A publisher of pocket puzzles sells a numbered series to gift shops and museum counters. The next title is a star-shaped wire disentanglement puzzle. The player works one captive piece off the star, then puts it back. Players from eight years up handle it indoors with bare hands, drop it, lend it, and keep it in a drawer between uses. The solution must need thought and steady fingers, never tools or force, and it must work the same way hundreds of times.

It mates with nothing else. It goes out loose in a small bag with a leaflet, so no single piece may be long, and postage sets the weight. Children will pull at it, so it must meet the usual toy demands on pull and on sharp edges. It should look bright when it is sold and stay free of rust in normal handling.

The maker is a wire-forming shop with hand assembly at benches. It can build simple bench fixtures, but there is no money for press dies dedicated to one title.

| Need | Target or limit |
|---|---|
| Yearly volume | 50,000 puzzles |
| Longest dimension of any one piece | 95 mm |
| Mass, complete | 30 g |
| Effort for any move of the solution | 3 N, with nothing bent |
| Pull between any two pieces | 70 N, with nothing opening, bending for good or coming away |
| Edges | No sharp point or edge within reach |
| Finish | No rust after a year of indoor handling |
| Works cost, without bag and leaflet | €0.70 |

## Design

**What has to be impossible, and what has to be possible**

The captive piece must be a closed loop, or it would simply unhook. If the star were closed too, two linked closed loops could never part. So the star has to be an open wire with two ends, and the puzzle lies in getting the loop past them.

Two loads matter. In play, fingers apply a few newtons. In a child's hands, any two pieces may see 70 N. The first sets clearances and the second sets wire thickness, while 30 g limits how far thickness can go.

**A star that winds into its own middle**

A star outline with two loose ends at one corner would let the loop straight off. I let one end run on into the star as a small three-sided spiral. The space between its turns becomes a channel from the centre to the outside, and the loop has to travel along it.

Something must bar that channel. Three bars welded across it at both ends would mean 300,000 welds a year, each to be dressed, and would give the player nothing to move. Three loose rings cost less and add to the problem. The outer ring passes through an eyelet on the star's outer end and round the long straight run opposite. The middle ring goes round the stem and the long run. The inner ring goes round the long run and the neck of the inner eyelet.

**Why the captive piece is a long hairpin**

A plain round loop fails. To enter a 15.5 mm ring it must be under 15.5 mm outside, which in 2 mm wire leaves a bore below 11.5 mm. The spiral it must go round is 26.5 mm across its base.

A hairpin solves this: narrow enough for the rings, long enough for the spiral. This shuttle is 12 mm wide with an 8 mm slot. It stands on edge with one leg on each face of the star. A fourth ring through an eye on each leg closes it. That end ring is 19.1 mm outside and cannot follow through a 15.5 mm bore. On the last straight stroke the shuttle's eyes meet the outer ring first, and that limits how far it can go in.

The solution has two parts. The nose goes in through the inner ring, round the inner eyelet and back out. It then goes in through the outer and middle rings, past the apex and round the spiral, with the inner ring lying flat in the slot. Then the shuttle draws out.

**Sizes that make the moves work**

- The channel is narrowest between the inner eyelet and the spiral's side, at 3.2 mm. The shuttle's 2 mm wire passes.
- The mouth between stem and long run is 5.6 mm at its tightest.
- The rings' bore exceeds the shuttle's width by 3.5 mm.
- The slot must pass the spiral with a ring on it. Star wire between two ring wires is 1.8 + 2.5 + 1.8 = 6.1 mm, and the ring cannot lie quite flat. I estimate 7.8 mm, hence the 8 mm slot.
- The legs have 58 mm of straight, so the nose can go round the spiral while the legs are still in the two mouth rings.
- The rings must not slide off. The span over the long run and the outer eyelet is 19.1 mm, and over the long run and the inner eyelet 17.4 mm. Both exceed 15.5 mm.

**Three wire thicknesses, two steels**

One 2.5 mm wire for everything would simplify buying, but on these centre lines it brings the puzzle to about 32 g. One 2 mm wire would halve the star's bending strength. So the star is 2.5 mm, the shuttle 2 mm and the rings 1.8 mm. The masses are about 15.9 g, 4.8 g and 4 × 1.1 g, or 25 g in all.

The ring is the weakest closure. With its seam at the side of the pull, the opposite side carries everything at a lever of 8.65 mm. At a yield stress of 700 MPa it would start to yield at 700 × 0.573 / 8.65 = 46 N and open at 700 × 0.972 / 8.65 = 79 N. A 1.6 mm ring of the same bore would open at 56 N. The rings are therefore of spring wire yielding at 1,400 MPa: 1,400 × 0.573 / 8.65 = 93 N. At 70 N the seam still springs open by 3.57 × 70 × 8.65³ / (206,000 × 0.515) = 1.5 mm and shuts again. With its 0.2 mm gap that makes 1.7 mm, too little for the shuttle's 2 mm wire. Spring wire costs more and must be baked after plating.

The shuttle is so far modelled in bright-drawn low-carbon wire C15D, with a nickel finish. Stainless wire would avoid plating but costs more to buy; which comes out cheaper has not been worked out. The grade alone does not guarantee 700 MPa, so the order calls for hard-drawn wire of that yield.

**Bending without dies**

At 50,000 a year, CNC wire bending needs pins and a program, not dies, and wastes almost no wire. The star is bent in one plane from both ends of a 411 mm length, spiral before outline. The point beside the mouth comes last, so that no bend swings wire through wire. This asks for true arcs with straights between them. Every star bend has the same 4.25 mm centre-line radius. The star's spring wire springs back further than drawn wire, so the bending program is set on samples of it.

The shuttle comes from a 194 mm length. Both eyes are curled first, then the wire is turned a quarter and folded at the nose. The eyes therefore stand square to the hairpin, and one ring threads both.

The four rings are one part, 200,000 a year. Each is coiled as a single open turn of 6 mm pitch, which leaves 4.2 mm between its ends to hook over 2.5 mm wire. A bench closer with lined jaws shuts it at assembly, pushing the ends past each other by their springback. Spring wire of twice the yield springs back about twice as far, so the closer must first be tried on plated rings, for a true butt and uncracked nickel. The closed seam is a butt gap of about 0.2 mm, unwelded, which saves 200,000 welds.

Tumbling takes the burrs off the cut ends. Plating follows forming, on racks so the open shapes do not hook together. Only baking the spring wire and closing the rings come after it. Nothing is bought in except wire and the plating.

**Putting it together**

1. Hook the shuttle onto the star, leading its nose along the channel while no ring bars it.
2. Hook on the outer ring, turn its seam clear of the other wires and close it.
3. Do the same with the middle ring, then the inner ring.
4. Thread the end ring through both eyes and close it.
5. Feel every seam for burrs, and solve a sample from each batch.

**Check against the brief**

| Target | Verdict |
|---|---|
| 50,000 a year | To be tested: no dies are needed, but the bench time for closing 200,000 rings is not measured |
| Piece up to 95 mm | Met: star 83 mm from outer eyelet to far point, about 87 mm once the eyelet is 4 mm wider; shuttle 79 mm |
| 30 g | Met as modelled: 25 g before plating; the changes below take it to about 30.2 g plated, a miss until the star loses wire; to be weighed again |
| 3 N per move | To be tested: estimated under 2 N, with only about 0.2 mm to spare in the slot, which must widen by whatever bending tolerance and nickel take |
| 70 N, end ring to shuttle | To be tested: by the sums above the ring starts to yield only at 93 N (86 N allowing for its curve), and its seam gapes 1.7 mm against 2 mm wire |
| 70 N on the star | Missed: it starts to yield at about 41 N, inside its bends, and the middle ring can be forced over the outer eyelet |
| 70 N across a shuttle leg | Missed: it yields by 62 N at the latest |
| No sharp edges | To be tested: star and shuttle ends curl to 0.5 mm from their stems, ring ends butt |
| Hundreds of solutions, and drops | To be tested: wear and lasting set are not worked out |
| No rust | To be tested, with nickel release to skin |
| €0.70 | Not costed; served by four equal rings, no welds and no dies, but spring wire and its baking add to it |

The star is the main weakness. Pulled between the spiral and the point beside the mouth, its far points stand about 40 mm off the line of pull. In drawn wire of 700 MPa it would start to yield at about 700 × 1.53 / 40 = 27 N and fold at about 700 × 2.60 / 40 = 46 N. It is therefore of the rings' spring wire, which folds only at about 91 N but still starts to yield at 1,400 × 1.53 / 40 = 54 N. Wire of 3 mm would help, but takes the puzzle to 32 g and narrows the channel. An open spiral is what makes the puzzle solvable, so the star must go to at least 2.8 mm: 1,400 × 2.155 / 40 = 75 N, at 29 g. The slot must then grow by 0.3 mm. The channel shrinks to about 2.9 mm, so every move has to be worked out anew. These yield loads are for straight wire. Inside the points' tight bends the stress is about 1.3 times higher, so yield starts near 41 N now and 58 N at 2.8 mm. The points must therefore also be shortened, to stand at most about 33 mm off the line of pull.

The mouth is also springy. Pinched shut by 3.6 mm, at an estimated 5 N, it lets the middle ring ride over the outer eyelet. That is a forced shortcut, and the ring goes back the same way. A 70 N pull would find it too, so the outer eyelet must be wider than the rings' 15.5 mm bore, which adds about 4 mm and 0.6 g. Its curl then takes about 3 of the 5 mm of stem left to the middle ring, so stem, eyelet and rings have to be laid out together. The inner ring is held by a margin of only 1.9 mm.

The shuttle falls short too. If the star pulls sideways on the middle of a leg, 71 mm long from nose to end ring, even rigid ends let it yield at 8 × 700 × 0.785 / 71 = 62 N. It must go to spring wire, which is not modelled yet, and the spread of its eyes must be worked out.

The 2.8 mm wire, the wider slot and the wider eyelet are not in the model that follows yet. They bring the puzzle to about 29.7 g, and 10 µm of nickel adds some 0.5 g, so the star must also lose about 10 mm of wire, which its shorter points, not modelled yet either, can give. Before release the puzzle must be costed, ring closing timed, the solution replayed, a plated set weighed, and spring-wire samples pulled to 70 N, the inner ring included and the star held by each point in turn, since its yield load rests on an estimated lever.

design.py (build123d, millimetres) builds the pieces and their assembly, and ends with product, the parts list, where each made piece names the folder of its shop programs. Its other words: bodies: what moves as one, the first standing still; joints: a tree, each at 0 in the pose drawn; after: joints that move first; holds_by: the pair that keeps a setting, or hand, or load; lifted: off the floor for this move; stops: copies that meet at the end of a range; order: each copy with the way it comes from, and how far; show: about six seconds of the product at work; set: formed after fitting; comes_out: pulls right out; yearly: how many are made in a year; spec: the ratings, loads, sizes and flows of such a product; turn: leaves its place by turning.

FILE: design.py
"""Star wire puzzle: a spiral star, three rings across its gaps, and a shuttle closed by a fourth ring."""
from math import copysign, cos, radians, sin

from build123d import *

MATERIAL = "spring steel wire"  # star and rings, yielding at 1,400 MPa
SHUTTLE_MATERIAL = "bright-drawn low-carbon steel wire C15D"
STAR_WIRE, SHUTTLE_WIRE, RING_WIRE = 2.5, 2, 1.8
BEND_BORE = 6  # inside diameter of every eye and of the star's corners
END_GAP = 0.5  # between a curled end and its stem

# Star: lengths are the straights between bends, angles are how far the wire turns
STAR_R = (BEND_BORE + STAR_WIRE) / 2
POINTS = 5
FLANK = 19
TIP_BEND = 132
NOTCH_BEND = TIP_BEND - 360 / POINTS
INNER_CURL, INNER_STEM, NECK_BEND, NECK = 235, 6, 25, 2.5
APEX_BEND, SPIRAL_SIDE, SPIRAL_BASE, SPIRAL_BEND = 168, 19.5, 15.5, 102
LONG_RUN, TOP_TIP_BEND, TOP_FLANK = 42.5, 146, 18
MOUTH_FLANK, MOUTH_BEND, STEM, OUTER_CURL = 15, 71, 12, 245

# Shuttle: its slot straddles the star, and its pear-shaped eyes stand square to the hairpin
SLOT = 8  # passes over the spiral with the inner ring laid flat on it, 7.8 thick
LEG = 58
EYE_SPLAY = 25
NOSE_R = (SLOT + SHUTTLE_WIRE) / 2
EYE_R = (BEND_BORE + SHUTTLE_WIRE) / 2
EYE_CURL = 180 + 2 * EYE_SPLAY
EYE_SIDE = EYE_R * (2 * cos(radians(EYE_SPLAY)) - 1) / sin(radians(EYE_SPLAY))  # centres the eye on its leg
EYE_Y = NOSE_R + LEG + EYE_SIDE * cos(radians(EYE_SPLAY)) + 2 * EYE_R * sin(radians(EYE_SPLAY))

# Ring: passes the shuttle, but not another ring, nor an eyelet and the long run unless they are sprung together
RING_BORE = 15.5
RING_R = (RING_BORE + RING_WIRE) / 2
SEAM_ANGLE = 1.5  # butt seam
OPEN_PITCH = 6  # it is coiled as one open turn, and closed when it is fitted


def tail(curl):
    """Length of the straight end that closes an eye."""
    past = radians(abs(curl) - 180)
    return (BEND_BORE / 2 * (1 + cos(past)) - END_GAP) / sin(past)


def free_end(eye, curl, radius):
    """Where a wire starts that curls round the place eye and leaves it along its x."""
    return Plane(eye * Rot(Z=-curl) * Pos(-tail(curl), -copysign(radius, curl)))


# Bending tables, one row a bend: straight before it, twist about the wire, angle (left is +), centre-line radius
STAR_START = free_end(Rot(Z=90), -INNER_CURL, STAR_R)
STAR_BENDS = [
    (tail(INNER_CURL), 0, -INNER_CURL, STAR_R),  # inner eyelet, round the origin
    (INNER_STEM, 0, NECK_BEND, STAR_R),
    (NECK, 0, -APEX_BEND, STAR_R),
    (SPIRAL_SIDE, 0, -SPIRAL_BEND, STAR_R),
    (SPIRAL_BASE, 0, -SPIRAL_BEND, STAR_R),
    (LONG_RUN, 0, -TOP_TIP_BEND, STAR_R),
    (TOP_FLANK, 0, NOTCH_BEND, STAR_R),
    *[(FLANK, 0, -TIP_BEND, STAR_R), (FLANK, 0, NOTCH_BEND, STAR_R)] * (POINTS - 2),
    (FLANK, 0, -TIP_BEND, STAR_R),
    (MOUTH_FLANK, 0, MOUTH_BEND, STAR_R),
    (STEM, 0, OUTER_CURL, STAR_R),  # outer eyelet
    (tail(OUTER_CURL), 0, 0, 0),
]

SHUTTLE_START = free_end(Pos(-NOSE_R, EYE_Y) * Rot(Y=-90) * Rot(Z=EYE_SPLAY - 90), EYE_CURL, EYE_R)
SHUTTLE_BENDS = [
    (tail(EYE_CURL), 0, EYE_CURL, EYE_R),  # first eye
    (EYE_SIDE, 0, -EYE_SPLAY, EYE_R),
    (LEG, -90, 180, NOSE_R),  # nose, its tip at the origin
    (LEG, -90, EYE_SPLAY, EYE_R),
    (EYE_SIDE, 0, -EYE_CURL, EYE_R),  # second eye
    (tail(EYE_CURL), 0, 0, 0),
]


def bent_wire(diameter, start, bends):
    """A round wire swept along its bending table; the start plane has x along the wire and y to its left."""
    at, ahead, left = start.origin, start.x_dir, start.y_dir
    with BuildPart() as wire:
        with BuildLine():
            for straight, twist, angle, radius in bends:
                if straight:
                    at = Line(at, at + ahead * straight) @ 1
                left = left.rotate(Axis((0, 0, 0), ahead), twist)
                if angle:
                    arm = left * copysign(radius, angle)
                    pin = Axis((0, 0, 0), ahead.cross(left))
                    at = ThreePointArc([at + arm - arm.rotate(pin, a) for a in (0, angle / 2, angle)]) @ 1
                    ahead, left = ahead.rotate(pin, angle), left.rotate(pin, angle)
        with BuildSketch(Plane(start.origin, z_dir=start.x_dir)):
            Circle(diameter / 2)
        sweep()
    return wire.part


def make_star():
    return bent_wire(STAR_WIRE, STAR_START, STAR_BENDS)


def make_shuttle():
    return bent_wire(SHUTTLE_WIRE, SHUTTLE_START, SHUTTLE_BENDS)


def make_ring():
    with BuildPart() as ring:
        with BuildSketch(Plane.XZ), Locations((RING_R, 0)):
            Circle(RING_WIRE / 2)
        revolve(axis=Axis.Z, revolution_arc=360 - SEAM_ANGLE)
    return ring.part


STAR_AT = Location((-0.2, 3, 4.2), (1, 4.5, -1))
SHUTTLE_AT = Location((1.7, 10.6, 4.7), (4.8, 53, -1.5))
RINGS_AT = [
    Location((-20.1, 28.8, 7), (44, 9, 110)),  # outer: through the outer eyelet and round the long run
    Location((-19, 17.2, 6.4), (39, 6, 0)),  # middle: round the stem and the long run
    Location((-10.9, 11, 5.9), (31, 17, 165)),  # inner: round the long run and the neck
    Location((0.5, 88.3, 7), (-34, 31, 210)),  # end: through both eyes of the shuttle
]

if __name__ == "__main__":
    star, shuttle, ring = make_star(), make_shuttle(), make_ring()
    assembly = Compound(children=[
        STAR_AT * star,  # Star-1
        SHUTTLE_AT * shuttle,  # Shuttle-1
        *[place * ring for place in RINGS_AT],  # Ring
    ])

LINKS = {
    "shuttle": ("end ring", (1.5, 84, 10)),  # between its eyes
    "outer ring": ("star", (-29, 24, 6)),  # in the outer eyelet
    "middle ring": ("star", (-26, 20.5, 8)),  # beside the stem
    "inner ring": ("star", (-8.5, 12, 6)),  # between the long run and the neck
}
AXES = ["steer.slide", "steer.turn", *[f"{name}.{way}" for name in LINKS for way in ("tilt", "lean", "turn")]]

# The solution: one hand steers the shuttle by its end ring, the other holds the star and sets its rings
SOLUTION = [
    # steer      shuttle        outer ring      middle ring      inner ring
    (0, 0,       0, 0, 0,       0, 0, 0,        0, 0, 0,         0, 0, 0),
    (7, 40,      -7, -1, -5,    22, -20, 9,     1, -21, -11,     -2, -18, 2),  # the rings are stood up; the nose backs into the apex,
    (3, 66,      -11, 0, -1,    45, -40, 19,    0, -41, -24,     -84, -26, -120),
    (-12.5, 60,  -16, 4, -3,    58, -36, 34.5,  0, -39, -26,     -88, -27, -113),  # goes in through the inner ring,
    (-14, 35,    -2, 0, -4,     65, -39, 50,    17, -48, -4,     -71, -13, -106),  # round the inner eyelet
    (-8, 20,     5, -2, -1,     64, -43, 91,    30, -67, 44,     -79, -12, -94),
    (14, 25,     2, -2, -2,     64, -35, 57,    23, -53, 12,     -80, -8, -85),  # and back out: it has left the spiral
    (21, 56,     -1, -3, -10,   45, -44, 29,    -11, -51, -27,   -78, -2, -74),  # it backs behind the outer ring,
    (17, 66,     -6, -5, -4,    4, -57, 40,     -57, -61, -20,   -73, 2, -63),  # goes in through that and the middle ring,
    (1.5, 79,    -21, 4, -3,    0, -55, 37,     -60, -60, -20,   -65, 3, -50),
    (-15.5, 63,  -25, 11, -4,   -2, -54, 34,    -69, -49, -33,   -52, 1, -37),  # past the apex
    (-25, 53.5,  -22, 10, -5,   0, -54, 32,     -30, -49, -17,   -87, 18, -44),
    (-24, 37,    6.5, -7, -6,   -1, -48, 37,    -34, -52, -16,   -93, 22, -48),  # and round the spiral, the inner ring flat in the slot
]
DEEPEST, FREE = -34, 50  # now the shuttle slides straight: in until its eyes meet the outer ring, or right out
POSES = [dict(zip(AXES, row)) for row in SOLUTION]
POSES.append({**POSES[-1], "steer.slide": FREE})

PULL = 70  # newtons: a toy's test that no ring or eye opens, between the end ring and the shuttle's nose
PLATED = {"material": MATERIAL, "finish": "nickel"}
SLACK = {"slack": True, "lifted": True}  # linked with play; the puzzle is picked up to be played
product = {
    "name": "Star wire puzzle",
    "yearly": 50000,
    "pieces": {
        "Star": {"folder": "star", **PLATED},
        "Shuttle": {"folder": "shuttle", **PLATED, "material": SHUTTLE_MATERIAL},
        "Ring": {"folder": "ring", **PLATED, "set": True},
    },
    "bodies": {"star": ["Star-1"], "shuttle": ["Shuttle-1"],
               "outer ring": ["Ring-1"], "middle ring": ["Ring-2"], "inner ring": ["Ring-3"], "end ring": ["Ring-4"]},
    "joints": [
        {"name": "steer", "type": "turn-slide", "on": "star", "moves": "end ring", "at": (5, 4, 16),
         "axis": (-0.25, 1, 0.1), "about": (-0.3, 1, 1), "range": {"slide": (DEEPEST, FREE)},
         "after": POSES[-1], "comes_out": True, "holds_by": "hand", "lifted": True},
        *[{"name": name, "type": "ball", "on": carrier, "moves": name, "at": pivot, "axis": (0, 1, 0), **SLACK}
          for name, (carrier, pivot) in LINKS.items()],
    ],
    "stops": [{"joint": "steer.slide", "at": DEEPEST, "between": ["Shuttle-1", "Ring-1"]}],
    "order": [
        {"put": ["Star-1"]},
        # On edge, the shuttle's nose follows the spiral's channel, which no ring bars yet
        {"put": ["Shuttle-1"], "turn": {"at": (-1, 11, 4.5), "axis": (0, 1, 0.1), "angle": 65},
         "path": [(-0.5, 3.5, 1.5), (10, -14.5, -1.5), (-15.5, -6, 1.5), (-7.5, 29.5, 0.5), (16.5, -2.5, -1.5), (15, -24.5, -2), (-27.5, -15.5, 3), (-18.5, 69, 1.5)]},
        # Each ring is hooked on open, and closed with its seam turned clear of the other wires
        {"put": ["Ring-1"], "turn": {"at": (-20, 20.5, 12.5), "axis": (-0.2, -0.8, 0.6), "angle": 165}, "path": [(2, 14.5, 4.5), (1, 15.5, 17.5)]},
        {"put": ["Ring-2"], "from": (-1, 0, 0), "travel": 35},
        {"put": ["Ring-3"], "turn": {"at": (-10, 9.5, 6.5), "axis": (0.1, -0.6, 0.7), "angle": -170}, "path": [(-12.5, -8.5, 1), (-16.5, -7.5, -14)]},
        {"put": ["Ring-4"], "turn": {"at": (0, 90, 7.5), "axis": (0.8, 0.2, 0.6), "angle": 125}, "path": [(1, 1, -24)]},
    ],
    "show": [{"move": pose, "seconds": seconds, "steady": True}
             for poses, seconds in ((POSES[1:], 0.35), (POSES[::-1], 0.15)) for pose in poses],
    "spec": {"grams": 25, "loads": [{"on": "Ring-4", "newtons": PULL, "way": Plane(SHUTTLE_AT).y_dir},
                                    {"on": "Shuttle-1", "newtons": PULL, "way": -Plane(SHUTTLE_AT).y_dir, "at": SHUTTLE_AT.position}]},
}
